Hand-over note after the visit to a laboratory pump maker

They make fluid instruments for research labs and sell through dealers, who keep about a third of the price. Their labs want a benchtop pump that drives one syringe at a steady rate, infusing only. They expect 1,500 a year for at least five years, at a works cost below €450.

**Syringes.** Microlitre glass to 60 ml plastic, barrels 6 to 32 mm outside. The 60 ml needs 108 mm of stroke. Full push is 13.6 kgf (133 N), and users must be able to set it lower for glass.

**Motion.** Steps of 0.1 µm or finer at the plunger. A full 60 ml syringe should empty within 50 s when flushing. With the power off, back pressure must not move the plunger.

**Loading.** Users change syringes many times a day, in gloves. They want to bring the drive up to the plunger by hand, without waiting for the motor, and to set a fixed end of travel so that a glass plunger is not driven into its barrel. Rates are set and read on the pump.

**Space.** Pumps stand side by side under shelves: at most 250 mm wide, 240 mm deep and 190 mm high, leads and the syringe itself excepted, even while a syringe is being loaded. One person carries it in one hand, so 3 kg at most.

**Surroundings.** Indoor benches, with saline, buffers and ethanol wipes. Syringes leak, and a spill on top must not reach the electronics.

**Connections.** Their 24 V, 50 W adapter with a 5.5 x 2.1 mm barrel plug; USB type B; two six-way IEEE 1394 sockets for chaining pumps; a 3.5 mm footswitch jack; a 15-pin D-sub.

**Safety.** It will be assessed to IEC 61010-1. Fingers will be near the moving end.

Dealers do simple repairs, so parts that wear should be replaceable with hand tools.

**Design reasoning**

**Design decisions**

**1. Keep the motor out of the pump's length.**
The 60 ml syringe needs 108 mm of stroke. I set two blocks 157 mm apart. A 25 mm pusher, a 6.5 mm stop collar and the bearing's 1 mm of projection leave 124 mm of travel. With the blocks, the pump is 226 mm wide. A motor in line with the screw needs a coupling in the pulley's place and adds at least its 34 mm body: 260 mm, over the limit of 250. So the motor hangs under the deck, 44 mm below the screw, and drives it by a belt.

**2. Put the screen on a slope.**
With the deck at 73 mm, a vertical front has 57.8 mm inside between floor and roof. A 4.3 inch display is 67.2 mm high. A 26 degree slope in front of the mechanism takes it without raising the deck. The panel is resistive, because it answers to pressure and so to gloves.

**3. Get 0.1 µm steps and a 50 s flush from one gear ratio.**
The screw has 24 threads an inch, a lead of 1.058 mm. A 0.9 degree motor at 1/16 microsteps through 15 and 36 teeth makes 400 x 16 x 2.4 = 15,360 steps a turn, or 0.069 µm. A 1.8 degree motor would give 0.138 µm and miss. At 150 rpm the pusher moves 159 mm/min and empties the 60 ml in 41 s.

**4. Carry a push that lies above the screw.**
A 32 mm barrel has its axis 41.9 mm above the deck, and the screw lies at 12.5. The 29.4 mm lever tips the pusher on bushes whose centres are 21 mm apart: 133 x 29.4 / 21 = 186 N at each end, shared by two 8 mm rods. At a friction of 0.1 that costs 37 N, so the screw pushes 170 N.

Ball bushings would lower the friction. For this rod they are usually 15 mm across, and the rods lie only 6.5 mm from the pusher's sides. They also cost more. Plain sintered bronze bushes serve the cost aim.

**5. Match the motor to the screw.**
- Screw torque: 170 N x 4.35 mm x (0.039 + 0.15) = 0.14 N m, and an assumed 0.005 N m for the drag of the bearing's seals.
- Motor torque: 0.145 / (2.4 x 0.95) = 0.064 N m.
- Available: about 0.095 N m at 360 rpm with the driver's limit of 0.65 A, an estimate to be tested.
- Bearing: a 626-2RS ball bearing takes the thrust, 170 N against about 240 N, the usual axial limit of a quarter of its 950 N static rating. A fault's 300 N would exceed that, which stays open: before release, the bearing needs a higher axial rating or the driver a lower current limit.
- Holding: the lead angle is about 2.2 degrees, well below the friction angle of 8.5 degrees at 0.15, so the screw locks itself without a brake.

Motor current sets the push. A load cell would be more exact, but the cost aim speaks against it. At low speed the motor gives about 0.11 N m, so the current limit caps a fault at about 234 N on the plunger of the largest syringe and 270 N on that of the smallest.

**6. Free the pusher with one finger.**
A brass bar across the pusher is both button and half nut. Only the rear wall of its cross hole is threaded. Pressing it 2 mm clears 0.75 mm of thread engagement, and the pusher slides by hand.

Thrust on sloping flanks tries to throw the nut out. A 60 degree thread lifts it with 170 x tan 30 = 98 N, far more than a finger-pressed spring can hold. I use 7 degree flanks: 21 N. The thrust also presses the bar sideways in its bore, where a friction of 0.15 holds 25 N, and the spring adds 8 N.

**7. Hold 6 to 32 mm barrels under a low shelf.**
A V of 100 degrees puts the barrels' tops between 27.9 and 57.9 mm above the deck. The clamp pad travels from 26.8 to 58.8. A 90 degree V with its bottom at the same height would raise the largest barrel's top to 59.6, out of reach.

The clamp's spring sits in a sleeve that passes down through the deck. Above the holder, its 11.4 mm solid length and 32 mm of travel would raise the top from 170.5 to about 214 mm, over the 190 limit. A cross pin running along flats on the post keeps the arm over the V, or parked. The arm swings only at the top of its lift.

**8. End the travel at a collar.**
A two-piece collar clamps on the front rod. The pusher meets it, the motor stalls, and a perforated disc on the motor's rear shaft shows the stall. The screw then backs off a quarter turn, 0.26 mm, which exceeds the thread's 0.11 mm of play and frees the button.

**9. Take the tipping load into the casting.**
The 3 mm deck alone would bow. Under full push it sees 5,770 N mm at the holder and about 1,900 at the end block, 3,800 on average: a slope of 3,800 x 157 / (69,000 x 184) = 0.05 rad. So M4 screws tie both blocks through it to the housing. At the holder they see 133 x 44.9 / 7.5 / 2 = 398 N each. The casting's seat is 3 mm thick, but only 2 mm under the seal's groove beside these screws. Its stress there isn't shown yet and must be worked out before the tool is ordered.

**10. Keep leaks on top.**
All deck openings lie under the blocks. A foam ring seals the deck to its seat, and a rubber cap closes the clamp sleeve. The crest of the slope stands 0.5 mm above the deck.

Bare metal joints would let liquid creep under the blocks to those openings. Foam there would yield under the tipping load, so a film of neutral-curing silicone runs round the edge of each block's foot. It withstands saline and ethanol. It also fills the 0.4 mm lead-ins round the rods and the bearing in the end block, and seals the run lamp's holder.

An open bearing would let liquid follow the screw to the belt's slot, so the bearing has a rubber seal on each side. The belt cover has 0.3 mm of play in its rebate. Foam closes its foot, and a foam gasket 2 mm wide, squeezed from 1.5 to 1 mm, lies behind it round the pulley's pocket. Silicone joins the gasket's ends to the foam at the foot.

**11. Stay under 3 kg.**
The three blocks hold about 200 cm³ of metal. In steel they would add 1 kg and bring the pump to 3.7 kg, so they are aluminium.

**Making, at 1,500 a year**
- Housing: die-cast A380, with drafted walls, then machined and painted. An assumed €60,000 tool adds €8 over 7,500 pumps and forms slope, window and bosses together.
- End block, holder, pusher: milled 6061, anodised, with bores reachable from straight sides.
- Deck and belt cover: laser-cut 6061.
- Base, motor bracket, display tray and clamp arm: laser-cut steel with simple bends.
- Screw, half nut, encoder disc and clamp's round parts: turned from bar. The post is 420 stainless.
- Seals, tape, overlay and label: die cut.
- Springs: coiled. Three circuit boards: FR4, etched and reflowed.
- Bought: motor, stock pulleys, 140 mm belt, bearing, ground rods, bushes, collar, display, switch and sockets.

**Wiring**
- No wire goes to a moving part.
- Motor, encoder and display leads have 4, 5 and 12 pins, so they cannot be swapped.
- Loops let the base come off before it is unplugged.

**Assembly and service**
1. Press the bushes into the pusher and burnish them in line to 8.05 mm. Fit spring, half nut and its pin.
2. Build the end block with bearing, screw, lock nut, pulley and rods. Fill the lead-ins round bearing and rods with silicone.
3. Press the button and slide on the pusher. Add collar and holder, with its clamp sleeve, lay silicone round the feet of both blocks and screw the deck beneath.
4. Hang bracket and motor, feed the belt through the deck and tension it in the slots. Stick in the foam strip and gasket, join them with silicone at the gasket's ends, and close the belt cover on them.
5. Lower the mechanism onto the sealed seat and screw it from inside. Add drip cap and display, and snap in the run lamp's holder with silicone round it.
6. Plug in and close the base. Add overlay and clamp arm, then calibrate force and flow.

To change a belt, take off base and belt cover. The motor screws have hexagon heads for a flat spanner, and the belt passes the pulley's flange through a 2.6 mm gap. The cover's foam stays in place, but silicone that tears at the gasket's ends must be renewed. A block that is taken off the deck needs fresh silicone.

**Check against the brief**
- Barrels 6 to 32 mm: met by the pad's travel, with 0.9 mm to spare above the largest and 1.1 below the smallest. The pad lies 3 mm behind the V's middle, so its grip on the thinnest barrels is to be tested.
- Stroke 108 mm: met, 124.
- Push 133 N, settable lower: to be tested. Torque margin is about 1.5; force by current needs calibration.
- Step 0.1 µm: met as commanded, 0.069. Smoothness of flow is to be tested.
- 60 ml in 50 s: met by speed, 41 s; at full push, to be tested.
- Holding without power: met by the lead angle.
- Positioning by hand: met. Up to one thread of slack, 1.06 mm, can remain after loading and must be primed out.
- Set end of travel: collar provided; its grip is to be tested.
- Width 250, depth 240, height 190: met at 226 (245 if the arm is swung out to the right), about 217 as the arm swings past the rear, and 170.5 with the clamp raised. The parked arm overhangs the rear by about 24 mm. A 60 ml barrel, longer than its 108 mm stroke, overhangs the right side by at least 69 mm, and a neighbouring pump must leave that gap.
- Mass 3 kg: met, 2.66.
- Rates set and read on the pump: met, by the touch screen.
- Gloves: to be tested.
- Spills: to be tested, with saline and ethanol. Both blocks are sealed to the deck, and the end block also at screw, rods and belt cover. Screw and rods have no bellows or wipers, so leaks wet them. Saline can pit their 303 and 420 stainless; if the test shows it, they need a more resistant steel or covers. Liquid that runs over the rear edge can drip on the sockets, and the test must cover that too. The housing needs a drip edge above them, which isn't in the model yet.
- Connections: met. The supply has a 2 A fuse.
- IEC 61010-1: not met, and not ready for assessment. The pinch gap has only a warning label and the current limit; there is no slip clutch, limit switch or separate stop button. Before release, the gap needs a guard that cuts the motor's supply when opened and keeps the pump within the brief's size and 3 kg. Its hinge, its switch and its room round barrel, plunger and clamp arm have to be worked out; the model doesn't have it.
- Worn parts replaceable with hand tools: met for the belt. The guide bushes are burnished in place and the half nut is held by a pin pressed in flush, so they are replaced with the whole pusher. The screw's bearing and bush are pressed in as well: not shown, and spare blocks with them fitted, or a way to draw them by hand, must be settled.
- Works cost €450: not costed. Pieces, assembly and calibration must be priced before release. Plain bushes, stock pulleys, force by current and the casting serve it.

design.py (build123d, millimetres) builds the pieces and their assembly, and ends with product, the parts list, where each made piece names the folder of its shop programs. Its other words: bodies: what moves as one, the first standing still; joins: how the copies of a body hold; joints: a tree, each at 0 in the pose drawn; after: joints that move first; holds_by: the pair that keeps a setting, or hand, or load; stops: copies that meet at the end of a range; couples: gears, screws, belts and cables; springs: their two ends; cables: drawn only; order: each copy with the way it comes from, and how far; show: about six seconds of the product at work; yearly: how many are made in a year; spec: the ratings, loads, sizes and flows of such a product; turn: leaves its place by turning; drives: what moves each axis; tools: tool points with their payload. Part 1 of 2:

FILE: design.py
"""Benchtop single-syringe infusion pump. X runs along the lead screw, Y rearward from it, Z up from the bench."""
import math

from build123d import *


# Housing
WIDTH, DEPTH, REAR = 226, 190.5, 42
RIM, PARTING, NOSE_R, SLOPE = 8, 17, 11, 26
DECK, DECK_T = 73, 3
DAM_Y, DAM_H, CREST_R, EDGE_R = -41.5, 0.5, 12, 1.5
WALL, SIDE_WALL, NOSE_WALL, SEAT_T = 2.5, 2.3, 5.7, 3
DRAFT, CORE_DRAFT, SEAT_STOCK = 0.6, 1.2, 0.5
OPENING_X, OPENING_W, SEAT_SLEEVE = (-103.5, -26.5), 53, 13.2  # the drive and the clamp pass through the seat
SEAL_LINE, SEAL_R, SEAL_GROOVE = (218, 77), 4, (3.6, 1)  # the deck's seal runs round all holes in the seat
SEAL_W, SEAL_T = 3, 1.5  # closed-cell foam, squeezed by a third
NOTCH_X, NOTCH_TOP = (-62, 98), 35  # for the port panel
BOSS_D, BOSS_THREAD, TRAY_THREAD = 6.2, 8, 5.8
RIB_Y, RIB_T, RIB_W = -55, 1.8, 6
FRONT, SEAT = REAR - DEPTH, DECK - DECK_T
NOSE_Y = FRONT + NOSE_R

# Screen; its sizes run across and up the slope from the middle of the lit area
SCREEN_UP, SCREEN = 50, (95, 54)
OVERLAY, OVERLAY_UP, OVERLAY_R, OVERLAY_T = (135, 89), 5, 6.5, 0.25  # stuck to the housing and to the display's border, clear of the touch area
RECESS, RECESS_PLAY, RECESS_TAPER = 0.75, 0.2, 30
DISPLAY, DISPLAY_T, DISPLAY_R = (105.5, 67.2), 7.55, 0.5  # 4.3 inch module
DISPLAY_UP, DISPLAY_PLAY = -2.5, 0.15  # its border is wider at the lower edge; it lies in the window, level with the recess
WINDOW = (DISPLAY[0] + 2 * DISPLAY_PLAY, DISPLAY[1] + 2 * DISPLAY_PLAY)
TAPE, TAPE_WINDOW, TAPE_T = (105, 67), (89, 51), 2  # double-sided foam between display and tray
TRAY_W, TRAY_PLAY, TRAY_LIP = 128, 0.3, 7.5
TRAY_SCREWS = [(x, v) for x in (-59, 59) for v in (-23, 23)]  # from the display's middle
RIBBON_SLOT, RIBBON_UP = (22, 4), -20
LAMP_AT, LAMP_HOLE = (99, 44.5), 4.5
TILT = math.radians(SLOPE)
SLOPE_FOOT = Vector(0, NOSE_Y - NOSE_R * math.sin(TILT), PARTING + NOSE_R * math.cos(TILT))
FACE = Plane(SLOPE_FOOT + Vector(0, math.cos(TILT), math.sin(TILT)) * SCREEN_UP, (1, 0, 0), (0, -math.sin(TILT), math.cos(TILT)))
PANE = Plane(FACE.from_local_coords((0, DISPLAY_UP, 0)), FACE.x_dir, FACE.z_dir)
TRAY_DOWN = RECESS + DISPLAY_T + TAPE_T

# Mechanism; heights are above the deck
DECK_SIZE, DECK_CORNER, DECK_EDGE = (224, 82), 2, 1
END_X, END_BLOCK = -83, (28.5, 72, 34.5)
HOLDER_X, HOLDER = 74, (37.5, 78, 37.5)
BLOCK_R, V_ANGLE, V_H, LIP_R = 4, 100, 21, 2
PUSHER_X, PUSHER, PUSHER_GAP, PUSHER_R = -63, (25, 70, 44), 1.5, 3
STEP_H, STEP, STEP_EDGE = 31, 0.8, 0.8
PUSHER_TAP, HOLDER_TAP, ACCESSORY_DEPTH = (3, 36), (9.5, 19.5), 8  # M4, for retaining brackets
LABEL, LABEL_Y, LABEL_R, LABEL_T = (19.5, 18.5), -5.5, 1.5, 0.2
ROD_D, ROD_Y, ROD_H, ROD_EDGE = 8, 28.5, 11, 0.6
ROD_IN_END, ROD_IN_HOLDER, ROD_PLAY = 12, 8, 0.5
GUIDE_BUSH, SCREW_BUSH = (8.05, 10, 4), (6.03, 10, 8)  # bore, outside, length; the guide bushes' bores are sized last, after pressing
PRESS, SLIP, LEAD_IN, DOWEL_D = 0.04, 0.01, 0.4, 3
EDGE_BREAK = 0.2  # on cut edges that a hand meets
COLLAR_X, COLLAR_D, COLLAR_W, COLLAR_TURN = 58.5, 17.5, 6.5, 8
COLLAR_SCREW_Y, COLLAR_SEAT, COLLAR_GAP = 6.3, 2, 1
ROD_L = HOLDER_X - END_X + ROD_IN_END + ROD_IN_HOLDER - ROD_PLAY

# Lead screw, 3/8-24 modified square thread with bevelled crests; places are along X of the product
SCREW_D, SCREW_H, LEAD, SCREW_HOLE = 9.5, 12.5, 25.4 / 24, 10.5
THREAD_DEPTH, THREAD_ROOT, THREAD_CREST, THREAD_CLEAR = 0.8, 0.48, 0.2, 0.05
FLANK, CREST_BEVEL = 7, 45  # the steep flank lifts the half nut less than friction holds it; the bevels blunt the crest and lead the nut into mesh
THREAD_X, NECK_D, SHOULDER = (-77.4, 71.5), 7.7, (9, 1.5)
BEARING, BEARING_RING, BEARING_PROUD = (6, 19, 6), 10.2, 1  # 626-2RS
BEARING_SEAT, BEARING_STOP = 18.99, 16  # the seat, and the bore of the shoulder that takes the thrust
LOCK_NUT_T, LOCK_PITCH = 3, 0.75
SHAFT_D, FLAT, FLAT_L = 5, 0.5, 8
SHOULDER_X = END_X + BEARING_PROUD
LOCK_NUT_X = SHOULDER_X - BEARING[2]
SEAT_X = LOCK_NUT_X - LOCK_NUT_T - 0.2
SCREW_X = (-107, HOLDER_X + SCREW_BUSH[2] - 0.5)
JOURNAL_X = HOLDER_X - 0.3

# Half nut with its button; places are along Y
NUT_D, NUT_PLAY, NUT_Y, BUTTON_R = 16, 0.05, (-44.5, 14), 1.2
NUT_STROKE, NUT_SLOT, NUT_CLEAR = 2, 8.3, 11  # the clear hole cuts the teeth back to 50 degrees each way at their tips
NUT_MINOR, NUT_MAJOR = SCREW_D - 2 * (THREAD_DEPTH - THREAD_CLEAR), SCREW_D + 2 * THREAD_CLEAR
NUT_PHASE = -LEAD / 2  # from the middle of the screw's root to that of the nut's
NUT_POCKET, NUT_BORE_END, SPRING_SEAT_Y = (8.5, 7), 19, 22
NUT_PIN, NUT_PIN_L, NUT_FLAT, NUT_NOTCH = (-7.6, -15), 20, -6, DOWEL_D + NUT_STROKE + 0.4  # a pin in a notch keeps the nut in and clocks it
NUT_SPRING = dict(wire=0.7, outer=8, active_coils=8, free_length=25.5, fitted_length=SPRING_SEAT_Y - NUT_Y[1] + NUT_POCKET[1])  # 8 to 10 N

# Belt drive and motor
BELT_PITCH, BELT_W, BELT_T, CENTRES = 2, 6, 0.5, 44
MOTOR_TEETH, SCREW_TEETH = 15, 36
PULLEY = (7.4, 7.4, 1.2)  # hub, teeth, flange of a stock pulley for a 6 mm belt
SCREW_HUB_D, SCREW_FLANGE_D, MOTOR_HUB_D, GRUB_AT = 18, 25, 13, 3.2
BELT_X = SEAT_X - PULLEY[2] - PULLEY[1] / 2
POCKET_X, POCKET_W, POCKET_H, POCKET_R = -7.5, 32, 27.5, 8.5
COVER, COVER_T, COVER_R, COVER_PLAY = (52, 30.5), 3, 6.5, 0.3  # its rebate; lock nut, pulley and belt go in here
GASKET, GASKET_R = (36, 29.5), 10.5  # the foam behind the cover, 2 wide round the pocket and inside the screws
COVER_SCREWS = [(y, 22) for y in (-20.5, 20.5)]
BELT_SLOT = (15, 27)  # in the deck; the belt goes in between its outer edge and the pulley's flange
MOTOR_SIDE, MOTOR_L, MOTOR_HOLES, MOTOR_PILOT = 42.3, 34, 31, 22  # NEMA 17
FRONT_SHAFT, REAR_SHAFT, PILOT_PLAY = 24, 13.5, 0.4
MOTOR_X = BELT_X - PULLEY[1] / 2 - PULLEY[2] + FRONT_SHAFT
BRACKET_T, BRACKET_W, BRACKET_TOP, BRACKET_DROP, BRACKET_NOTCH = 2, 51, 25, 50.5, 14
TENSION, SLACK = 4, 1  # the slots' length, and how far their middle lies above the motor: it rises 3 to take the belt
ENCODER_GAP, ENCODER_SIDE, ENCODER_BORE, ENCODER_HOLE, DISC_GAP = 3, 42, 8, 2.7, 2.7
DISC_D, DISC_T, DISC_HUB, DISC_HOLES, DISC_HOLE, DISC_TRACK = 25, 1, (12, 5), 12, 2.5, 9.5
ENCODER_CIRCLE, ENCODER_TAP = 19, 4.5  # the motor's two M2.5 holes for an encoder
ENCODER_SCREWS = [(s * ENCODER_CIRCLE / math.sqrt(8), s * ENCODER_CIRCLE / math.sqrt(8)) for s in (-1, 1)]
MOTOR_Z = DECK + SCREW_H - CENTRES

# Fixings under the blocks, in X and Y of the product
DECK_SCREWS = [(x, y) for x in (END_X - 6, HOLDER_X + 9) for y in (-19.5, 19.5)]
SEAT_SCREWS = [(x, y) for x in (-104, 104) for y in (-31, 31)]
BRACKET_SCREWS = [(-97, y) for y in (-20.5, 20.5)]
DOWELS, DOWEL_IN = [(x, -32) for x in (-96.5, 96.5)], 4
ROD_GRUBS = [(END_X - 6, y) for y in (-ROD_Y, ROD_Y)]
TAP_DEPTH = {"deck": 8.5, "seat": 11.5, "rod": 9, "cover": 8.5}
DOWEL_FIT, DOWEL_HOLE, SINK_D, DECK_SLEEVE = 2.98, 3.2, 6.8, 12.4

# Barrel clamp; heights are above the deck, as parked
POST_X, POST_Y, POST_D, NUT_H = HOLDER_X + HOLDER[0] / 2, 29, 5, 46.5
POST_THREAD, POST_TOP = 45, 62  # M5, on which nut and knob lock each other
POST_FLAT, POST_FLAT_H, ARM_FLAT = 1.6, 48, 1.75  # a flat across the arm's heading keys it, either way up
CLAMP_DROP, CLAMP_LIFT, ARM_HEADING, POST_PLAY = 8, 24, 125, 0.05  # the pad reaches barrels of 6 to 32 mm
SLEEVE_D, SLEEVE_DISH = 12, (8, 0.8)
SLEEVE_BORE, SLEEVE_GUIDE, SLEEVE_FLANGE, SLEEVE_BOTTOM, SLEEVE_GRIP = 8.5, 7, (14, 11), -24.5, 10
SLEEVE_FLAT, FLANGE_SEAT = 6.2, (14.6, 13.6, 3.5)  # the flange's flat clocks the sleeve before the press fit begins
FOOT_D, FOOT_L, STOP_D, PIN_H, PIN_L = 8.4, 33.5, 6.4, -20.5, 8
KEY_FLOOR, KEY_PLAY, KEY_FREE = 1.7, 0.1, 0.5  # the pin lies along a flat of the foot, and leaves it only in the last half millimetre of the lift
PIN_OUT = KEY_FLOOR + KEY_PLAY + DOWEL_D / 2
PIN_SPOT_D, PIN_SPOT_FLOOR = 4, 4.3  # a spot face starts the drill and the pin square
DRIP_CAP, DRIP_CAP_H = (11.7, 14, 38), -14.5  # closes the sleeve against what runs down the post
TO_V = 270 - ARM_HEADING
FOOT_H = PIN_H + DOWEL_D / 2 + KEY_FREE - CLAMP_LIFT
KEY_FLATS = [(90, PIN_H + CLAMP_DROP), (90 + TO_V, PIN_H)]  # angle from the arm and the pin's last place: over the V, and parked
CLAMP_SPRING = dict(wire=0.6, outer=8, active_coils=17, free_length=70, fitted_length=HOLDER[2] - SLEEVE_GUIDE - FOOT_H - FOOT_L)  # 4.5 to 10.5 N
CLAMP_NUT, CLAMP_NUT_HUB = (19, 4.3), (14, 1.5)
KNOB_FOOT, KNOB_NECK, KNOB_HEAD, KNOB_THREAD = (13, 5.5), (10, 2.7), (15, 11), 10
KNOB_RIBS, NUT_RIBS, KNURL, KNOB_COVE = 48, 60, 0.2, 1
ARM_W, ARM_T, ARM_R, ARM_CORNER, ARM_HOLE = 22, 2, 2, 3, 5.3
ARM_HUB, ARM_DROP, ARM_CRANK, ARM_TOE, ARM_TIP, ARM_TIP_ANGLE = 10.5, 11, 60, 32, 7, 35
PAD_AT, PAD_D, PAD_H, PAD_STEM = 26, 11.5, 6.5, 4.8
ARM_H = NUT_H + CLAMP_NUT[1] + CLAMP_NUT_HUB[1]

# Base, boards and ports
SHEET_T, BASE_W, BASE_FRONT, PANEL_Y, PANEL_TOP = 1.2, 219, -142.2, 38.9, 45
BASE_SCREWS = [(x, -134) for x in (-102, 0, 102)]
PANEL_SCREWS = [(x, 40) for x in (-50, 16, 82)]
FEET, FOOT_SIZE = [(x, y) for x in (-95, 95) for y in (-120, 27)], (16, RIM)
VENTS, VENT = [(x + 7 * k, y) for x, y in ((-90, -5), (-10, -70)) for k in range(4)], (30, 3)
PANEL_VENTS = [(x, 30.5) for x in (12, 46)]  # for warm air and the buzzer
INSERT_D, STANDOFF_H = 4.2, 6
BOARD_T, BOARD_CORNER, BOARD_HOLE = 1.6, 2, 3.2
PORT_PROUD = 2.5
SWITCH_AT, SWITCH_HOLE = (78, 23.5), (12.9, 19.2)
MAIN_SIZE = (134, 84)
MAIN_AT = (3, PANEL_Y - SHEET_T - 0.5 - MAIN_SIZE[1] / 2)
MAIN_HOLES = [(x, 17) for x in (-61, -20, 20, 61)] + [(x, -36) for x in (-61, 61)]
PORT_X = {"io": -41, "usb": -10, "link in": 7.5, "link out": 23.5, "foot": 41, "power": 57}
PORT_CUT = {"io": (40, 11.4, 6.3), "usb": (12.8, 11.8, 5.5), "link in": (13.2, 7.2, 3.2), "link out": (13.2, 7.2, 3.2), "foot": (6.8, 6.8, 2.5), "power": (9.8, 11.8, 5.5)}  # width, height, middle above the board; the D-sub's height is the standard one for a DA-15 mounted from behind
LINK_LEGS = [(-5.7, 5, 1.9), (5.7, 5, 1.9)]  # across, back from the edge, hole
PORT_LEGS = {"io": [(-16.65, 9.12, 3.2), (16.65, 9.12, 3.2)], "usb": [(-6.02, 7.79, 2.33), (6.02, 7.79, 2.33)], "link in": LINK_LEGS, "link out": LINK_LEGS, "power": [(0, 5.2, 1.6), (0, 11.2, 1.6), (-4.7, 8.2, 1.6)]}
MAIN_SOCKETS = {"motor": (-38, -35), "encoder": (-14, 8), "display": (4, -36), "switch": (57, 5)}
FRONT_SIZE, FRONT_UP, FLAT_CABLE_Y = (64, 40), 10, -18
RIBBON = ("+5V", "GND", "LAMP", "LCD_DC", "LCD_CS", "SCK", "MOSI", "MISO", "TOUCH_CS", "PEN", "LIGHT", "GND")
FRONT_HOLES = [(x, y) for x in (-27, 27) for y in (-15, 15)]
FRONT_SOCKETS = {"main": (0, 14), "lamp": (-25, 0)}
ENCODER_SOCKET = (-17, 2)
SOCKET_PITCH, SOCKET_W, SOCKET_H, PLUG_TOP = 2.5, 5.75, 7, 9.8  # JST XH

PITCH = {2.5: 0.45, 3: 0.5, 4: 0.7, 5: 0.8}
TAP_DRILL = {3: 2.5, 4: 3.3, 5: 4.2}
CLEAR = {3: 3.4, 4: 4.5}
DRILL_POINT = 0.3  # a 118 degree point, as a part of the diameter
ON_FLOOR = (Align.CENTER, Align.CENTER, Align.MIN)
HANGING = (Align.CENTER, Align.CENTER, Align.MAX)


def tan(degrees):
    return math.tan(math.radians(degrees))


def turned(*points):
    """The solid of a half section (r, z) about Z."""
    with BuildPart() as solid:
        with BuildSketch(Plane.XZ):
            Polygon(*points, align=None)
        revolve(axis=Axis.Z)
    return solid.part


def ring(bore, outside, length, edge=0.0):
    """A ring that stands on z = 0, with its edges broken."""
    with BuildPart() as solid:
        Cylinder(outside / 2, length, align=ON_FLOOR)
        Cylinder(bore / 2, length, align=ON_FLOOR, mode=Mode.SUBTRACT)
        if edge:
            chamfer(solid.edges().filter_by(GeomType.CIRCLE), edge)
    return solid.part


def tapped(d, depth, mouth=0.3):
    """The room of a blind tapped hole that runs down from z = 0; the drill goes three pitches further."""
    r, core, end = d / 2, TAP_DRILL[d] / 2, depth + 3 * PITCH[d]
    lip = [(r + mouth, 0), (r, -mouth)] if mouth else [(r, 0)]
    return turned((0, 0), *lip, (r, -depth), (core, -depth), (core, -end), (0, -end - DRILL_POINT * 2 * core))


def reamed(d, depth):
    """The room of a flat-bottomed hole with a lead-in; the reamer stops short of its floor."""
    r, drilled = d / 2, round(d - 0.2, 1) / 2
    return turned((0, 0), (r + LEAD_IN, 0), (r, -LEAD_IN), (r, 0.5 - depth), (drilled, 0.5 - depth), (drilled, -depth), (0, -depth))


def through(d, length):
    """The room of a through hole with a lead-in at both ends."""
    r = d / 2
    return turned((0, 0), (r + LEAD_IN, 0), (r, -LEAD_IN), (r, LEAD_IN - length), (r + LEAD_IN, -length), (0, -length))


def facing(x, y, z, normal):
    return Plane((x, y, z), z_dir=normal).location


def under(points, x0, sign):
    """Places on a block's underside, for those points that lie on its side of the pump."""
    return [facing(x - x0, y, 0, (0, 0, -1)) for x, y in points if x * sign > 0]


def bent(points, t, r):
    """The section of a bent sheet about its middle line."""
    with BuildSketch() as section:
        with BuildLine():
            FilletPolyline(*points, radius=r + t / 2)
        trace(line_width=t)
    return section.sketch


def thread_form():
    """One wall of the groove (along the axis from the root's middle, above the root): the root's corner, the bevel's foot and the crest's edge."""
    half, mouth = THREAD_ROOT / 2, (LEAD - THREAD_CREST) / 2
    foot = (half - mouth + THREAD_DEPTH * tan(CREST_BEVEL)) / (tan(CREST_BEVEL) - tan(FLANK))
    return [(half, 0), (half + foot * tan(FLANK), foot), (mouth, THREAD_DEPTH)]


def thread_turn(r_floor, way):
    """One right-hand turn of the thread's groove about Z; way is 1 in the screw and -1 in the nut."""
    root, foot, (mouth, top) = thread_form()
    wall = [root, foot, (mouth + 0.03 * tan(CREST_BEVEL), top + 0.03)]
    with BuildPart() as groove:
        with BuildSketch(Plane.XZ):
            Polygon(*[(r_floor + way * up, side * way * along) for side in (-1, 1) for along, up in wall[::-side]], align=None)
        sweep(path=Edge.make_helix(LEAD, LEAD, r_floor), is_frenet=True)
    return groove.part


def seal_band(width):
    """A band of this width along the line of the deck's seal."""
    with BuildSketch() as band:
        RectangleRounded(SEAL_LINE[0] + width, SEAL_LINE[1] + width, SEAL_R + width / 2)
        RectangleRounded(SEAL_LINE[0] - width, SEAL_LINE[1] - width, SEAL_R - width / 2, mode=Mode.SUBTRACT)
    return band.sketch


def knurl(d, count, z0, z1):
    """The grooves of a straight knurl."""
    with BuildPart() as grooves:
        with BuildSketch(Plane.XY.offset(z0)):
            with PolarLocations(d / 2, count):
                Polygon((-KNURL, 0), (KNURL, -2.4 * KNURL), (KNURL, 2.4 * KNURL), align=None)
        extrude(amount=z1 - z0)
    return grooves.part


# ---------------------------------------------------------------- housing


def slope_y(z, inside=0.0):
    return SLOPE_FOOT.Y + (z - SLOPE_FOOT.Z + inside / math.cos(TILT)) / tan(SLOPE)


def housing_skin():
    """The wedge with its round nose, drafted both ways from the parting."""
    top = DECK + DAM_H
    with BuildPart() as upper:
        with BuildSketch(Plane.YZ) as side:
            with BuildLine():
                RadiusArc((FRONT, PARTING), (SLOPE_FOOT.Y, SLOPE_FOOT.Z), NOSE_R)
                Polyline((SLOPE_FOOT.Y, SLOPE_FOOT.Z), (slope_y(top), top), (REAR - (top - PARTING) * tan(DRAFT), top), (REAR, PARTING), (FRONT, PARTING))
            make_face()
            fillet(side.vertices().group_by(Axis.Y)[-1].sort_by(Axis.X)[0], CREST_R)
        extrude(amount=WIDTH, both=True)
        with BuildSketch(Plane.XZ):
            with Locations((0, PARTING)):
                Trapezoid(WIDTH, DECK, 90 - DRAFT, align=(Align.CENTER, Align.MIN))
        extrude(amount=DEPTH, both=True, mode=Mode.INTERSECT)
        fillet([e for e in upper.edges() if abs(e.center().X) > WIDTH / 4 and e.center().Z > PARTING + 1], EDGE_R)
    with BuildPart() as skin:
        add(upper.part)
        mirror(about=Plane.XY.offset(PARTING))
        split(bisect_by=Plane.XY.offset(RIM))
    return skin.part


def housing_room():
    """What the core leaves hollow, less the bosses and ribs."""
    roof, ridge, front, back = SEAT - SEAT_T, DECK + DAM_H - WALL, FRONT + NOSE_WALL, REAR - SIDE_WALL
    knee = SLOPE_FOOT.Z - WALL / math.cos(TILT)
    with BuildPart() as room:
        with BuildSketch(Plane.YZ) as side:
            Polygon((front, RIM), (back, RIM), (back - (roof - RIM) * tan(CORE_DRAFT), roof), (DAM_Y - WALL + 0.5, roof), (DAM_Y - WALL, ridge), (slope_y(ridge, WALL), ridge), (slope_y(knee, WALL), knee), align=None)
            fillet(side.vertices().group_by(Axis.Y)[1], 4)
            fillet([v for v in side.vertices() if v.Y > roof - 1], 1.3)
        extrude(amount=WIDTH, both=True)
        with BuildSketch(Plane.XZ):
            with Locations((0, RIM)):
                Trapezoid(WIDTH - 2 * SIDE_WALL, DECK, 90 - CORE_DRAFT, align=(Align.CENTER, Align.MIN))
        extrude(amount=DEPTH, both=True, mode=Mode.INTERSECT)
        fillet([e for e in room.edges() if abs(e.center().X) > WIDTH / 4 and e.center().Z > RIM + 1], 1)
        with BuildSketch(Plane.XY.offset(RIM + SHEET_T)):  # bosses for the base
            with Locations(*BASE_SCREWS):
                Circle(BOSS_D / 2)
        extrude(amount=25, taper=-CORE_DRAFT, mode=Mode.SUBTRACT)
        with BuildSketch(Plane.XY.offset(RIM + SHEET_T)):  # side ribs, on which the base rests
            with Locations((SIDE_WALL - WIDTH / 2, RIB_Y), (WIDTH / 2 - SIDE_WALL, RIB_Y)):
                Rectangle(2 * RIB_W, RIB_T)
        extrude(amount=DECK, taper=-DRAFT, mode=Mode.SUBTRACT)
        fillet([e for e in room.edges(Select.LAST) if abs(e.center().X) > WIDTH / 2 - RIB_W and e.length > DECK / 2], 0.8)
        add(tray_bosses(), mode=Mode.SUBTRACT)
        fillet([e for e in room.edges(Select.LAST) if abs(FACE.to_local_coords(e @ 0.5).Z + WALL) < 0.01], 0.6)
        with BuildSketch(PANE.offset(-RECESS)):  # the display's window, whose flare leads it in
            RectangleRounded(*WINDOW, DISPLAY_R + DISPLAY_PLAY)
        extrude(amount=RECESS - WALL - 0.1, taper=-RECESS_TAPER)
    return room.part


def tray_bosses():
    """Four pillars along the pull, whose ends lie parallel to the slope."""
    with BuildPart() as bosses:
        for x, v in TRAY_SCREWS:
            end = PANE.from_local_coords((x, v, -TRAY_DOWN))
            with BuildSketch(Plane.XY.offset(end.Z - 4)):
                with Locations((end.X, end.Y - 1.6)):
                    SlotOverall(BOSS_D + 4, BOSS_D - 0.2, rotation=90)
            extrude(amount=18, taper=-CORE_DRAFT)
        split(bisect_by=FACE.offset(-TRAY_DOWN))
    return bosses.part


def housing_windows():
    """What the cavity's steel forms: the overlay's recess and the openings in the seat."""
    with BuildPart() as steel:
        with BuildSketch(FACE.offset(-RECESS)):
            with Locations((0, OVERLAY_UP)):
                RectangleRounded(OVERLAY[0] + 2 * RECESS_PLAY, OVERLAY[1] + 2 * RECESS_PLAY, OVERLAY_R + RECESS_PLAY)
        extrude(amount=2 * RECESS, taper=-RECESS_TAPER)
        with BuildSketch(Plane.XY.offset(SEAT - SEAT_T)):
            with Locations((sum(OPENING_X) / 2, 0)):
                RectangleRounded(OPENING_X[1] - OPENING_X[0], OPENING_W, 1)
            with Locations((POST_X, POST_Y)):
                Circle(SEAT_SLEEVE / 2)
        extrude(amount=10, taper=-4)
    return steel.part


def housing_notch():
    """The core's block that opens the rear wall for the port panel."""
    with BuildPart() as block:
        with BuildSketch(Plane.XY.offset(RIM)):
            with Locations((sum(NOTCH_X) / 2, REAR)):
                Rectangle(NOTCH_X[1] - NOTCH_X[0] + 3, 20)
        extrude(amount=NOTCH_TOP - RIM, taper=3)
        fillet(block.edges().group_by(Axis.Z)[-1].filter_by(Axis.Y), 3)
    return block.part


def seat_step(stock):
    """The step behind the spill dam, in which the deck lies."""
    with BuildPart() as step:
        with BuildSketch(Plane.YZ) as side:
            Polygon((DAM_Y + stock, SEAT + stock), (REAR + 5, SEAT + stock), (REAR + 5, DECK + 2), (DAM_Y + stock / 2, DECK + 2), align=None)
            if stock:
                fillet(side.vertices().group_by(Axis.Y)[0].sort_by(Axis.X)[0], 1)
        extrude(amount=WIDTH, both=True)
    return step.part


def make_housing():
    with BuildPart() as housing:
        add(housing_skin())
        for room in (housing_windows(), housing_room(), housing_notch(), seat_step(0)):
            add(room, mode=Mode.SUBTRACT)
        extrude(Plane.XY.offset(SEAT) * seal_band(SEAL_GROOVE[0]), amount=-SEAL_GROOVE[1], mode=Mode.SUBTRACT)
        with Locations(*[(x, y, SEAT) for x, y in SEAT_SCREWS]):
            Hole(CLEAR[4] / 2, SEAT_T + 0.2)
        with Locations(*[(x, y, SEAT) for x, y in DOWELS]):
            Hole(DOWEL_HOLE / 2, SEAT_T + 0.2)
        with Locations(*[facing(x, y, RIM + SHEET_T, (0, 0, -1)) for x, y in BASE_SCREWS]):
            add(tapped(3, BOSS_THREAD, 0), mode=Mode.SUBTRACT)
        with Locations(*[PANE.location * facing(x, v, -TRAY_DOWN, (0, 0, -1)) for x, v in TRAY_SCREWS]):
            add(tapped(3, TRAY_THREAD, 0), mode=Mode.SUBTRACT)
        with Locations(*[facing(x, REAR, z, (0, 1, 0)) for x, z in PANEL_SCREWS]):
            Hole(CLEAR[3] / 2, 5)
        with Locations(FACE.location * Pos(*LAMP_AT)):
            Hole(LAMP_HOLE / 2, 5)
    return housing.part


def port_cuts():
    """Each port's cut-out in the panel: x, z, width, height."""
    return [(MAIN_AT[0] + PORT_X[port], RIM + STANDOFF_H + BOARD_T + up, w, h) for port, (w, h, up) in PORT_CUT.items()]


def base_line():
    """The middle line (y, z) of floor and port panel."""
    y, z = PANEL_Y - SHEET_T / 2, RIM + SHEET_T / 2
    return [(BASE_FRONT, z), (y, z), (y, PANEL_TOP)]


def make_base():
    with BuildPart() as base:
        extrude(Plane.YZ * bent(base_line(), SHEET_T, SHEET_T), amount=BASE_W / 2, both=True)
        fillet(base.edges().filter_by(Axis.Z).group_by(Axis.Y)[0] + base.edges().filter_by(Axis.Y).group_by(Axis.Z)[-1], 2)
        with BuildSketch(Plane.XY.offset(RIM)):
            with Locations(*BASE_SCREWS):
                Circle(CLEAR[3] / 2)
            with Locations(*FEET, *[(MAIN_AT[0] + x, MAIN_AT[1] + y) for x, y in MAIN_HOLES]):
                Circle(INSERT_D / 2)
            with Locations(*VENTS):
                SlotOverall(*VENT, rotation=90)
        extrude(amount=SHEET_T, mode=Mode.SUBTRACT)
        with BuildSketch(Plane.XZ.offset(-PANEL_Y)):
            for x, z, w, h in port_cuts():
                with Locations((x, z)):
                    Circle(w / 2) if w == h else RectangleRounded(w, h, 0.6)
            with Locations(*PANEL_VENTS):
                SlotOverall(*VENT)
            with Locations(SWITCH_AT):
                Rectangle(*SWITCH_HOLE)
            with Locations(*PANEL_SCREWS):
                Circle(INSERT_D / 2)
        extrude(amount=SHEET_T, mode=Mode.SUBTRACT)
    return base.part


def make_overlay():
    with BuildPart() as overlay:
        with BuildSketch():
            with Locations((0, OVERLAY_UP)):
                RectangleRounded(*OVERLAY, OVERLAY_R)
            Rectangle(*SCREEN, mode=Mode.SUBTRACT)
        extrude(amount=OVERLAY_T)
    return overlay.part


def make_display_tape():
    with BuildPart() as tape:
        with BuildSketch():
            RectangleRounded(*TAPE, 1)
            RectangleRounded(*TAPE_WINDOW, 1, mode=Mode.SUBTRACT)
        extrude(amount=TAPE_T)
    return tape.part


def make_deck_seal():
    with BuildPart() as seal:
        extrude(seal_band(SEAL_W), amount=SEAL_T)
    return seal.part


def tray_line():
    v = DISPLAY[1] / 2 + TRAY_PLAY + 1.5 * SHEET_T
    return [(-v, TRAY_LIP - SHEET_T), (-v, -SHEET_T / 2), (v, -SHEET_T / 2), (v, TRAY_LIP - SHEET_T)]


def make_display_tray():
    """A shallow channel; z = 0 is the face to which the display is taped."""
    with BuildPart() as tray:
        extrude(Plane.YZ * bent(tray_line(), SHEET_T, SHEET_T), amount=TRAY_W / 2, both=True)
        with BuildSketch():
            with Locations(*TRAY_SCREWS):
                Circle(CLEAR[3] / 2)
            with Locations(*[(x, y + FRONT_UP) for x, y in FRONT_HOLES]):
                Circle(INSERT_D / 2)
            with Locations((0, RIBBON_UP)):
                SlotOverall(*RIBBON_SLOT)
        extrude(amount=-SHEET_T, mode=Mode.SUBTRACT)
    return tray.part


# ---------------------------------------------------------------- mechanism


def make_deck():
    """z = 0 is its top face."""
    with BuildPart() as deck:
        with BuildSketch():
            RectangleRounded(*DECK_SIZE, DECK_CORNER)
        extrude(amount=-DECK_T)
        fillet(deck.edges().group_by(Axis.Z)[-1], DECK_EDGE)
        with BuildSketch():  # all under the blocks
            with Locations(*SEAT_SCREWS, *BRACKET_SCREWS):
                Circle(CLEAR[4] / 2)
            with Locations(*DOWELS):
                Circle(DOWEL_HOLE / 2)
            with Locations((POST_X, POST_Y)):
                Circle(DECK_SLEEVE / 2)
            with Locations((BELT_X, 0)):
                RectangleRounded(*BELT_SLOT, 1.5)
        extrude(amount=-DECK_T, mode=Mode.SUBTRACT)
        with Locations(*[facing(x, y, -DECK_T, (0, 0, -1)) for x, y in DECK_SCREWS]):
            CounterSinkHole(CLEAR[3] / 2, SINK_D / 2, DECK_T, 90)
    return deck.part


def make_end_block():
    """The origin is the middle of the inner face's lower edge."""
    length, depth, height = END_BLOCK
    with BuildPart() as block:
        Box(length, depth, height, align=(Align.MAX, Align.CENTER, Align.MIN))
        fillet(block.edges().filter_by(Axis.X).group_by(Axis.Z)[-1], BLOCK_R)
        for (w, h), r, deep in (((POCKET_W, POCKET_H), POCKET_R, length + POCKET_X), (COVER, COVER_R, COVER_T), (GASKET, GASKET_R, COVER_T + SEAL_GROOVE[1])):  # the pulley's pocket, the cover's rebate and the step for its gasket
            with BuildSketch(Plane.YZ.offset(-length)):
                RectangleRounded(w, 2 * h, r)
            extrude(amount=deep, mode=Mode.SUBTRACT)
        with Locations(*[facing(COVER_T - length, y, z, (-1, 0, 0)) for y, z in COVER_SCREWS]):
            add(tapped(3, TAP_DEPTH["cover"]), mode=Mode.SUBTRACT)
        with Locations(facing(0, 0, SCREW_H, (1, 0, 0))):
            seat, stop, floor = BEARING_SEAT / 2, BEARING_STOP / 2, LOCK_NUT_X - END_X
            add(turned((0, 0), (seat + LEAD_IN, 0), (seat, -LEAD_IN), (seat, floor), (stop, floor), (stop, POCKET_X), (0, POCKET_X)), mode=Mode.SUBTRACT)
        with Locations(*[facing(0, y, ROD_H, (1, 0, 0)) for y in (-ROD_Y, ROD_Y)]):
            add(reamed(ROD_D, ROD_IN_END), mode=Mode.SUBTRACT)
        for points, room in ((DECK_SCREWS, tapped(3, TAP_DEPTH["deck"])), (SEAT_SCREWS + BRACKET_SCREWS, tapped(4, TAP_DEPTH["seat"])), (ROD_GRUBS, tapped(4, TAP_DEPTH["rod"])),
                             (DOWELS, reamed(DOWEL_FIT, DOWEL_IN + 1))):
            with Locations(*under(points, END_X, -1)):
                add(room, mode=Mode.SUBTRACT)
    return block.part


def cover_corners():
    """Clockwise (across, up, radius), from the edge that stands on its seal."""
    half, top, r = COVER[0] / 2 - COVER_PLAY, COVER[1] - COVER_PLAY, COVER_R - COVER_PLAY
    return [(-half, SEAL_GROOVE[1], 0), (-half, top, r), (half, top, r), (half, SEAL_GROOVE[1], 0)]


def make_belt_cover():
    """Lies flush in the end block's outer face, which is z = 0."""
    with BuildPart() as cover:
        with BuildSketch() as shape:
            Polygon(*[corner[:2] for corner in cover_corners()[::-1]], align=None)
            fillet(shape.vertices().group_by(Axis.Y)[-1], COVER_R - COVER_PLAY)
        extrude(amount=-COVER_T)
        with Locations(*COVER_SCREWS):
            CounterSinkHole(CLEAR[3] / 2, SINK_D / 2, COVER_T, 90)
    return cover.part


def make_cover_seal():
    """Lies on the deck, under the belt cover's lower edge."""
    with BuildPart() as seal:
        Box(COVER_T, COVER[0], SEAL_T, align=ON_FLOOR)
    return seal.part


def make_cover_gasket():
    """Lies in the step behind the belt cover, down to the cover's seal; z = 0 is its glued face."""
    with BuildPart() as gasket:
        with BuildSketch():
            RectangleRounded(GASKET[0], 2 * GASKET[1], GASKET_R)
            RectangleRounded(POCKET_W, 2 * POCKET_H, POCKET_R, mode=Mode.SUBTRACT)
            with Locations((0, SEAL_T)):
                Rectangle(GASKET[0], 2 * GASKET[1], align=(Align.CENTER, Align.MAX), mode=Mode.SUBTRACT)
        extrude(amount=SEAL_T)
    return gasket.part


def flange_seat():
    """The middle of the pocket for the sleeve's flange, whose front wall lies 0.1 off the flat."""
    return POST_X - HOLDER_X, POST_Y - SLEEVE_FLAT - 0.1 + FLANGE_SEAT[1] / 2


def make_holder():
    """The origin is the middle of the inner face's lower edge."""
    length, depth, height = HOLDER
    lip = (height - V_H) * tan(V_ANGLE / 2)
    with BuildPart() as holder:
        with BuildSketch(Plane.YZ) as side:
            Polygon((-depth / 2, 0), (depth / 2, 0), (depth / 2, height), (lip, height), (0, V_H), (-lip, height), (-depth / 2, height), align=None)
            top = side.vertices().group_by(Axis.Y)[-1].sort_by(Axis.X)
            fillet([top[0], top[3]], BLOCK_R)
            fillet([v for v in side.vertices() if abs(abs(v.X) - lip) < 0.01], LIP_R)
        extrude(amount=length)
        with Locations(facing(0, 0, SCREW_H, (-1, 0, 0))):
            add(reamed(SCREW_BUSH[1], SCREW_BUSH[2] + 1), mode=Mode.SUBTRACT)
        with Locations(*[facing(0, y, ROD_H, (-1, 0, 0)) for y in (-ROD_Y, ROD_Y)]):
            add(reamed(ROD_D, ROD_IN_HOLDER), mode=Mode.SUBTRACT)
        with Locations(facing(HOLDER_TAP[0], -depth / 2, HOLDER_TAP[1], (0, -1, 0))):
            add(tapped(4, ACCESSORY_DEPTH, 0.5), mode=Mode.SUBTRACT)
        with Locations((POST_X - HOLDER_X, POST_Y)):  # the sleeve comes from below and is gripped at the top
            Cylinder(SLEEVE_D / 2, height, align=ON_FLOOR, mode=Mode.SUBTRACT)
            Cylinder(SLEEVE_D / 2 + 0.25, height - SLEEVE_GRIP, align=ON_FLOOR, mode=Mode.SUBTRACT)
        with BuildSketch():
            with Locations(flange_seat()):
                RectangleRounded(*FLANGE_SEAT)
        extrude(amount=SLEEVE_FLANGE[1], mode=Mode.SUBTRACT)
        for points, room in ((DECK_SCREWS, tapped(3, TAP_DEPTH["deck"])), (SEAT_SCREWS, tapped(4, TAP_DEPTH["seat"])), (DOWELS, reamed(DOWEL_FIT, DOWEL_IN + 1))):
            with Locations(*under(points, HOLDER_X, 1)):
                add(room, mode=Mode.SUBTRACT)
    return holder.part


def spring_seat(depth):
    """The room of a seat for the nut's spring, with its lead-in."""
    r = NUT_POCKET[0] / 2
    return turned((0, 0), (r + 2 * LEAD_IN, 0), (r, -2 * LEAD_IN), (r, -depth), (0, -depth))


def make_pusher():
    """The origin lies on the deck, under its middle."""
    length, depth, height = PUSHER
    top, front = PUSHER_GAP + height, -depth / 2
    with BuildPart() as pusher:
        with BuildSketch(Plane.YZ) as side:
            Polygon((front, PUSHER_GAP), (-front, PUSHER_GAP), (-front, top), (front + STEP, top), (front + STEP, STEP_H), (front, STEP_H), align=None)
            fillet(side.vertices().group_by(Axis.Y)[-1], PUSHER_R)
        extrude(amount=length / 2, both=True)
        with Locations(facing(0, front, ROD_H, (0, -1, 0))):
            add(reamed(NUT_D, NUT_BORE_END - front), mode=Mode.SUBTRACT)
        with Locations(facing(0, NUT_BORE_END, ROD_H, (0, -1, 0))):
            add(spring_seat(SPRING_SEAT_Y - NUT_BORE_END), mode=Mode.SUBTRACT)
        with Locations(facing(*NUT_PIN, PUSHER_GAP, (0, 0, -1))):
            add(reamed(DOWEL_FIT, NUT_PIN_L + 1), mode=Mode.SUBTRACT)
        with BuildSketch(Plane.XY.offset(STEP_H + STEP_EDGE)):  # the step's edge is chamfered toward the syringe
            with Locations((length / 2, front + STEP)):
                RegularPolygon(STEP_EDGE, 4)
        extrude(amount=height, mode=Mode.SUBTRACT)
        with Locations(facing(length / 2, front + STEP, STEP_H + STEP_EDGE, (-1, 0, 0))):
            Cone(STEP_EDGE - SLIP, 0, STEP_EDGE - SLIP, align=ON_FLOOR, mode=Mode.SUBTRACT)
        with Locations(*[facing(length / 2, y, ROD_H, (1, 0, 0)) for y in (-ROD_Y, ROD_Y)]):
            add(through(GUIDE_BUSH[1], length), mode=Mode.SUBTRACT)
        with Locations(facing(length / 2, 0, SCREW_H, (1, 0, 0))):
            add(through(SCREW_HOLE, length), mode=Mode.SUBTRACT)
        with Locations(facing(PUSHER_TAP[0], front + STEP, PUSHER_TAP[1], (0, -1, 0))):
            add(tapped(4, ACCESSORY_DEPTH, 0.5), mode=Mode.SUBTRACT)
    return pusher.part


def label_corners():
    return [(-LABEL[0] / 2, -LABEL[1] / 3), (LABEL[0] / 2, -LABEL[1] / 3), (0, 2 * LABEL[1] / 3)]


def make_pinch_label():
    with BuildPart() as label:
        with BuildSketch() as shape:
            Polygon(*label_corners(), align=None)
            fillet(shape.vertices(), LABEL_R)
        extrude(amount=LABEL_T)
    return label.part


def screw_profile():
    """The blank's half section (r, z) from the pulley's end to the far journal; z is X of the product."""
    seat, journal, neck, crest = (SHAFT_D - SLIP) / 2, BEARING[0] / 2, NECK_D / 2, SCREW_D / 2
    tail, run, shoulder, relief = journal - SLIP, crest - neck, SHOULDER[0] / 2, SHOULDER_X + SHOULDER[1]
    return [(seat - 0.4, SCREW_X[0]), (seat, SCREW_X[0] + 0.4), (seat, SEAT_X), (journal, SEAT_X + journal - seat), (journal, SHOULDER_X),
            (shoulder - EDGE_BREAK, SHOULDER_X), (shoulder, SHOULDER_X + EDGE_BREAK), (shoulder, relief - EDGE_BREAK), (shoulder - EDGE_BREAK, relief), (neck, relief),
            (neck, THREAD_X[0] - run), (crest, THREAD_X[0]), (crest, THREAD_X[1] - run), (neck, THREAD_X[1]),
            (neck, JOURNAL_X - EDGE_BREAK), (neck - EDGE_BREAK, JOURNAL_X), (tail, JOURNAL_X), (tail, SCREW_X[1] - 0.4), (tail - 0.4, SCREW_X[1])]


def make_lead_screw():
    """Along Z. The middle of the thread's root passes +X at every whole lead from z = 0."""
    with BuildPart() as screw:
        with BuildSketch(Plane.YZ):
            Polygon((0, SCREW_X[0]), *screw_profile(), (0, SCREW_X[1]), align=None)
        revolve(axis=Axis.Z)
        with Locations(((SHAFT_D / 2 - FLAT), 0, SCREW_X[0] + FLAT_L)):  # flat for the pulley's set screw
            Box(2, SHAFT_D, FLAT_L + 1, align=(Align.MIN, Align.CENTER, Align.MAX), mode=Mode.SUBTRACT)
        with Locations(*[(0, 0, k * LEAD) for k in range(math.floor(THREAD_X[0] / LEAD) - 2, math.ceil(THREAD_X[1] / LEAD))]):
            add(thread_turn(SCREW_D / 2 - THREAD_DEPTH, 1), mode=Mode.SUBTRACT, clean=False)
    return screw.part


def along_x(x, y, z):
    """The place of a round piece whose Z points along +X and whose X points down."""
    return Plane((x, y, z), (0, 0, -1), (1, 0, 0)).location


def make_half_nut():
    """Button and nut are one bar along Y; the screw crosses it at y = 0, a little above its axis."""
    r, rise = (NUT_D - NUT_PLAY) / 2, SCREW_H - ROD_H
    with BuildPart() as nut:
        with BuildSketch(Plane.XZ.offset(-NUT_Y[1])):
            Circle(r)
        extrude(amount=NUT_Y[1] - NUT_Y[0])
        fillet(nut.edges().sort_by(Axis.Y)[0], BUTTON_R)
        chamfer(nut.edges().sort_by(Axis.Y)[-1], 0.5)
        with Locations(facing(0, NUT_Y[1], 0, (0, 1, 0))):  # the spring's seat
            add(spring_seat(NUT_POCKET[1]), mode=Mode.SUBTRACT)
        with Locations((NUT_FLAT, NUT_PIN[1] - NUT_STROKE / 2, 0)):  # the notch for the pin
            Box(r, NUT_NOTCH, NUT_D, align=(Align.MAX, Align.CENTER, Align.CENTER), mode=Mode.SUBTRACT)
        with BuildSketch(Plane.YZ):  # the slot round the front rod, and the hole that frees the screw
            with Locations((-ROD_Y - NUT_STROKE / 2, 0)):
                SlotCenterToCenter(NUT_STROKE, NUT_SLOT)
            with Locations((0, rise)):
                Circle(NUT_MINOR / 2)
            with Locations((-NUT_STROKE, rise)):
                Circle(NUT_CLEAR / 2)
        extrude(amount=NUT_D, both=True, mode=Mode.SUBTRACT)
        first = math.floor((PUSHER_X - r) / LEAD) - 1
        with Locations(*[along_x((first + k) * LEAD + NUT_PHASE - PUSHER_X, 0, rise) for k in range(round(NUT_D / LEAD) + 4)]):
            add(thread_turn(NUT_MAJOR / 2, -1), mode=Mode.SUBTRACT, clean=False)
    return nut.part


def coil(spring):
    return ring(spring["outer"] - 2 * spring["wire"], spring["outer"], spring["fitted_length"])


def make_nut_spring():
    return coil(NUT_SPRING)


def bracket_line():
    mid = -BRACKET_T / 2
    return [(-BRACKET_TOP, mid), (mid, mid), (mid, -BRACKET_DROP)]


def make_motor_bracket():
    """The motor's face lies on x = 0, the deck on z = 0."""
    with BuildPart() as bracket:
        extrude(Plane.XZ * bent(bracket_line(), BRACKET_T, BRACKET_T), amount=BRACKET_W / 2, both=True)
        fillet(bracket.edges().filter_by(Axis.X).group_by(Axis.Z)[0], 2)
        with BuildSketch():
            with Locations(*[(x - MOTOR_X, y) for x, y in BRACKET_SCREWS]):
                Circle(CLEAR[4] / 2)
            with Locations((-BRACKET_TOP, 0)):
                RectangleRounded(2 * (BRACKET_TOP - BRACKET_NOTCH), BELT_SLOT[1], 1.5)
        extrude(amount=-BRACKET_T, mode=Mode.SUBTRACT)
        with BuildSketch(Plane.YZ):  # NEMA 17 face, slotted to tension the belt
            with Locations((0, MOTOR_Z + SLACK - SEAT)):
                SlotCenterToCenter(TENSION, MOTOR_PILOT + PILOT_PLAY, rotation=90)
                with GridLocations(MOTOR_HOLES, MOTOR_HOLES, 2, 2):
                    SlotCenterToCenter(TENSION, CLEAR[3], rotation=90)
        extrude(amount=-BRACKET_T, mode=Mode.SUBTRACT)
    return bracket.part


def make_encoder_disc():
    with BuildPart() as disc:
        Cylinder(DISC_D / 2, DISC_T, align=ON_FLOOR)
        Cylinder(DISC_HUB[0] / 2, DISC_T + DISC_HUB[1], align=ON_FLOOR)
        with Locations((0, 0, DISC_T + DISC_HUB[1])):
            add(through(SHAFT_D, DISC_T + DISC_HUB[1]), mode=Mode.SUBTRACT)
        with PolarLocations(DISC_TRACK, DISC_HOLES):
            Hole(DISC_HOLE / 2)
        with Locations(facing(0, 0, DISC_T + DISC_HUB[1] / 2, (1, 0, 0))):
            Cylinder(1.5, DISC_HUB[0], align=ON_FLOOR, mode=Mode.SUBTRACT)
    return disc.part

# ---------------------------------------------------------------- barrel clamp


def make_clamp_sleeve():
    """z = 0 is the deck."""
    r, top, (flange, thick) = (SLEEVE_D + PRESS) / 2, HOLDER[2], SLEEVE_FLANGE
    dish, guide, bore, roof = SLEEVE_DISH[0] / 2, POST_D / 2, SLEEVE_BORE / 2, HOLDER[2] - SLEEVE_GUIDE
    with BuildPart() as sleeve:
        with BuildSketch(Plane.XZ):
            Polygon((dish, top), (r - 0.4, top), (r, top - 0.4), (r, thick), (flange / 2 - LEAD_IN, thick), (flange / 2, thick - LEAD_IN), (flange / 2, 0), (r, 0), (r, SLEEVE_BOTTOM), (bore + 0.3, SLEEVE_BOTTOM), (bore, SLEEVE_BOTTOM + 0.3),
                    (bore, roof), (guide, roof), (guide, top - SLEEVE_DISH[1]), (dish, top - SLEEVE_DISH[1]), align=None)
        revolve(axis=Axis.Z)
        with Locations((0, -SLEEVE_FLAT, 0)):
            Box(flange, flange, thick, align=(Align.CENTER, Align.MAX, Align.MIN), mode=Mode.SUBTRACT)
        with Locations(facing(PIN_OUT, 0, PIN_H, (0, -1, 0))):  # the pin that keys and parks the post lies across the bore's side, held at both ends
            Cylinder(DOWEL_FIT / 2, SLEEVE_D, mode=Mode.SUBTRACT)
        with Locations(facing(PIN_OUT, -PIN_SPOT_FLOOR, PIN_H, (0, -1, 0))):
            Cylinder(PIN_SPOT_D / 2, SLEEVE_D, align=ON_FLOOR, mode=Mode.SUBTRACT)
    return sleeve.part


def post_profile():
    """The post's half section (r, z) from its top down; z = 0 is the deck."""
    seat, stop, crest, r = FOOT_H + FOOT_L, HOLDER[2] - SLEEVE_GUIDE - CLAMP_LIFT, POST_D / 2, (POST_D - POST_PLAY) / 2
    return [(crest - 0.6, POST_TOP), (crest, POST_TOP - 0.6), (crest, POST_THREAD), (r, POST_THREAD), (r, stop), (STOP_D / 2, stop), (STOP_D / 2, seat), (FOOT_D / 2, seat), (FOOT_D / 2, FOOT_H)]


def make_clamp_post():
    with BuildPart() as post:
        with BuildSketch(Plane.XZ):
            Polygon((0, POST_TOP), *post_profile(), (0, FOOT_H), align=None)
        revolve(axis=Axis.Z)
        with Locations((POST_FLAT, 0, POST_FLAT_H)):
            Box(POST_D, POST_D, POST_TOP, align=(Align.MIN, Align.CENTER, Align.MIN), mode=Mode.SUBTRACT)
        for angle, end in KEY_FLATS:  # the long one holds the arm over the V at every height, the short one parks it; each ends in a cove that lands on the pin
            with BuildSketch(Plane.XZ.rotated((0, 0, angle))) as flat:
                with Locations((KEY_FLOOR, end + DOWEL_D / 2)):
                    Rectangle(FOOT_D, FOOT_L, align=(Align.MIN, Align.MAX))
                fillet(flat.vertices().group_by(Axis.Y)[-1].sort_by(Axis.X)[0], DOWEL_D / 2)
            extrude(amount=FOOT_D, both=True, mode=Mode.SUBTRACT)
    return post.part


def make_clamp_spring():
    return coil(CLAMP_SPRING)


def make_clamp_nut():
    (d, t), (hub, rise), bore = CLAMP_NUT, CLAMP_NUT_HUB, POST_D / 2
    with BuildPart() as nut:
        with BuildSketch(Plane.XZ):
            Polygon((bore, 0), (d / 2 - 0.4, 0), (d / 2, 0.4), (d / 2, t - 0.4), (d / 2 - 0.4, t), (hub / 2, t), (hub / 2, t + rise), (bore, t + rise), align=None)
        revolve(axis=Axis.Z)
        add(knurl(d, NUT_RIBS, 0, t), mode=Mode.SUBTRACT)
    return nut.part


def knob_profile():
    """The knob's half section (r, z) from the face that bears on the arm."""
    foot, neck, head = KNOB_FOOT[0] / 2, KNOB_NECK[0] / 2, KNOB_HEAD[0] / 2
    waist = KNOB_FOOT[1] + KNOB_NECK[1]
    top = waist + KNOB_HEAD[1]
    return [(foot - 0.3, 0), (foot, 0.3), (foot, KNOB_FOOT[1] - 0.3), (neck, KNOB_FOOT[1] + 0.6), (neck, waist), (head - 0.5, waist), (head, waist + 0.5), (head, top - 0.5), (head - 0.5, top)]


def make_clamp_knob():
    top = knob_profile()[-1][1]
    with BuildPart() as knob:
        with BuildSketch(Plane.XZ) as section:
            Polygon((0, 0), *knob_profile(), (0, top), align=None)
            fillet(section.vertices().group_by(Axis.X)[1], KNOB_COVE)
        revolve(axis=Axis.Z)
        add(knurl(KNOB_HEAD[0], KNOB_RIBS, top - KNOB_HEAD[1], top), mode=Mode.SUBTRACT)
        with Locations(facing(0, 0, 0, (0, 0, -1))):
            add(tapped(POST_D, KNOB_THREAD), mode=Mode.SUBTRACT)
    return knob.part


def arm_line():
    """The arm's middle line (x, z): hub, crank, toe and upturned tip."""
    high, low, tip = ARM_T / 2, ARM_T / 2 - ARM_DROP, math.radians(ARM_TIP_ANGLE)
    return [(-ARM_W / 2, high), (ARM_HUB, high), (ARM_HUB + ARM_DROP / tan(ARM_CRANK), low), (ARM_TOE, low), (ARM_TOE + ARM_TIP * math.cos(tip), low + ARM_TIP * math.sin(tip))]


def make_clamp_arm():
    """Points along X; z = 0 is the hub's underside."""
    with BuildPart() as arm:
        extrude(Plane.XZ * bent(arm_line(), ARM_T, ARM_R), amount=ARM_W / 2, both=True)
        short = [e for e in arm.edges() if abs(e.length - ARM_T) < 0.01 and e.geom_type == GeomType.LINE]
        fillet(ShapeList(short).group_by(Axis.X)[-1], ARM_CORNER)
        with BuildSketch():
            Rectangle(ARM_W, ARM_W, align=(Align.MAX, Align.CENTER))
            Circle(ARM_W / 2, mode=Mode.SUBTRACT)
            Circle(ARM_HOLE / 2)
            with Locations((ARM_FLAT, 0)):
                Rectangle(ARM_HOLE, ARM_HOLE, align=(Align.MIN, Align.CENTER), mode=Mode.SUBTRACT)
        extrude(amount=ARM_T, mode=Mode.SUBTRACT)
        with Locations((PAD_AT, 0, ARM_T - ARM_DROP)):
            Hole(PAD_STEM / 2, ARM_T + 1)
    return arm.part


# ---------------------------------------------------------------- boards


def board(size, holes, bore=0, hole=BOARD_HOLE):
    with BuildPart() as plate:
        with BuildSketch():
            RectangleRounded(*size, BOARD_CORNER)
            with Locations(*holes):
                Circle(hole / 2, mode=Mode.SUBTRACT)
            if bore:
                Circle(bore / 2, mode=Mode.SUBTRACT)
        extrude(amount=BOARD_T)
    return plate.part


def make_main_board():
    with BuildPart() as plate:
        add(board(MAIN_SIZE, MAIN_HOLES))
        for name, legs in PORT_LEGS.items():
            for x, back, d in legs:
                with Locations((PORT_X[name] + x, MAIN_SIZE[1] / 2 - back, BOARD_T)):
                    Hole(d / 2)
    return plate.part


def make_display_board():
    return board(FRONT_SIZE, FRONT_HOLES)


def make_encoder_board():
    return board((ENCODER_SIDE, ENCODER_SIDE), ENCODER_SCREWS, ENCODER_BORE, ENCODER_HOLE)


# ---------------------------------------------------------------- bought parts


def screw(kind, d, length):
    """A standard screw: "cap", "button", "pan", "sunk" or "set"."""
    r, tip = d / 2, 0.12 * d
    head = {"cap": [(r, 0), (0.75 * d + 0.5 - 0.125 * (d == 2.5), 0), (0.75 * d + 0.5 - 0.125 * (d == 2.5), 0.9 * d), (0.68 * d + 0.45, d), (0, d)],
            "button": [(r, 0), (0.95 * d, 0), (0.95 * d, 0.08 * d), (0.87 * d, 0.22 * d), (0.38 * d, 0.55 * d), (0, 0.55 * d)],
            "pan": [(r, 0), (2.8, 0), (2.8, 1.1), (2.4, 1.9), (1.6, 2.4), (0, 2.4)],
            "sunk": [(r, -0.62 * d), (1.12 * d, 0), (0, 0)],
            "set": [(r, 0), (0, 0)]}[kind]
    with BuildPart() as part:
        add(turned((0, -length), (r - tip, -length), (r, tip - length), *head))
        with BuildSketch(Plane.XY.offset(head[-1][1])):
            if kind == "pan":
                Rectangle(3, 0.6)
                Rectangle(0.6, 3)
            else:
                RegularPolygon({"cap": 0.39, "set": 0.25}.get(kind, 0.33) * d, 6, major_radius=False)
        extrude(amount=-0.4 * d, mode=Mode.SUBTRACT)
    return part.part


def make_motor_screw():
    """M3 x 6 with a hexagon head, which a flat spanner reaches from below once the base is off."""
    with BuildPart() as bolt:
        with BuildSketch():
            RegularPolygon(2.75, 6, major_radius=False)
        extrude(amount=2)
        add(turned((0, 0), (2.75, 0), (3.2, 0.35), (3.2, 1.65), (2.75, 2), (0, 2)), mode=Mode.INTERSECT)
        add(turned((0, -6), (1.14, -6), (1.5, -5.64), (1.5, 0), (0, 0)))
    return bolt.part


def make_guide_rod():
    with BuildPart() as rod:
        Cylinder((ROD_D - SLIP) / 2, ROD_L, align=ON_FLOOR)
        chamfer(rod.edges().filter_by(GeomType.CIRCLE), ROD_EDGE)
    return rod.part


def bush(bore, outside, length):
    return ring(bore, outside + PRESS, length, 0.3)


def make_drip_cap():
    bore, outside, length = DRIP_CAP
    with BuildPart() as cap:
        add(turned((bore / 2, 0), (outside / 2, 0), (outside / 2, -length), (0, -length), (0, 1 - length), (bore / 2, 1 - length)))
        fillet(cap.edges().group_by(Axis.Z)[0], 1)
    return cap.part


def dowel(length):
    with BuildPart() as pin:
        Cylinder(DOWEL_D / 2, length, align=ON_FLOOR)
        chamfer(pin.edges().filter_by(GeomType.CIRCLE), 0.3)
    return pin.part


def make_lock_nut():
    with BuildPart() as nut:
        with BuildSketch():
            RegularPolygon(5, 6, major_radius=False)
        extrude(amount=LOCK_NUT_T)
        add(turned((3, 0), (5, 0), (6, 0.8), (6, LOCK_NUT_T - 0.8), (5, LOCK_NUT_T), (3, LOCK_NUT_T)), mode=Mode.INTERSECT)
    return nut.part


def make_clinch_nut():
    return turned((1.5, -0.9), (INSERT_D / 2, -0.9), (INSERT_D / 2, 0), (3.15, 0), (3.15, 1.5), (1.5, 1.5))


def make_foot():
    d, h = FOOT_SIZE
    return turned((1.6, 0), (d / 2, 0), (d / 2 - 0.8, 1 - h), (d / 2 - 1.8, -h), (3.5, -h), (3.5, -3.5), (1.6, -3.5))


def collar_half(side):
    """Along X from x = 0: the upper half (1) has the screws' seats, the lower (-1) their threads."""
    with BuildPart() as collar:
        with Locations(along_x(0, 0, 0)):
            add(ring(ROD_D, COLLAR_D, COLLAR_W, 0.4))
        split(bisect_by=Plane.XY.offset(side * COLLAR_GAP / 2), keep=Keep.TOP if side > 0 else Keep.BOTTOM)
        with Locations(*[(COLLAR_W / 2, y, COLLAR_SEAT) for y in (-COLLAR_SCREW_Y, COLLAR_SCREW_Y)]):
            Cylinder(1.4 if side > 0 else 1.25, 2 * COLLAR_D, mode=Mode.SUBTRACT)
            Cylinder(2.45, COLLAR_D, align=ON_FLOOR, mode=Mode.SUBTRACT)
    return collar.part


def make_clamp_pad():
    """A push-in rubber bumper; z = 0 is the arm's underside."""
    r, stem = PAD_D / 2, PAD_STEM / 2
    with BuildPart() as pad:
        add(turned((1.8, -PAD_H), (r, -PAD_H), (r, 0), (stem, 0), (stem, ARM_T), (3.5, ARM_T), (3.4, ARM_T + 0.6), (2, ARM_T + 1.4), (0, ARM_T + 1.6), (0, -1), (1.8, -1)))
        fillet(pad.edges().group_by(Axis.Z)[0].sort_by(SortBy.LENGTH)[-1], 2.5)
    return pad.part
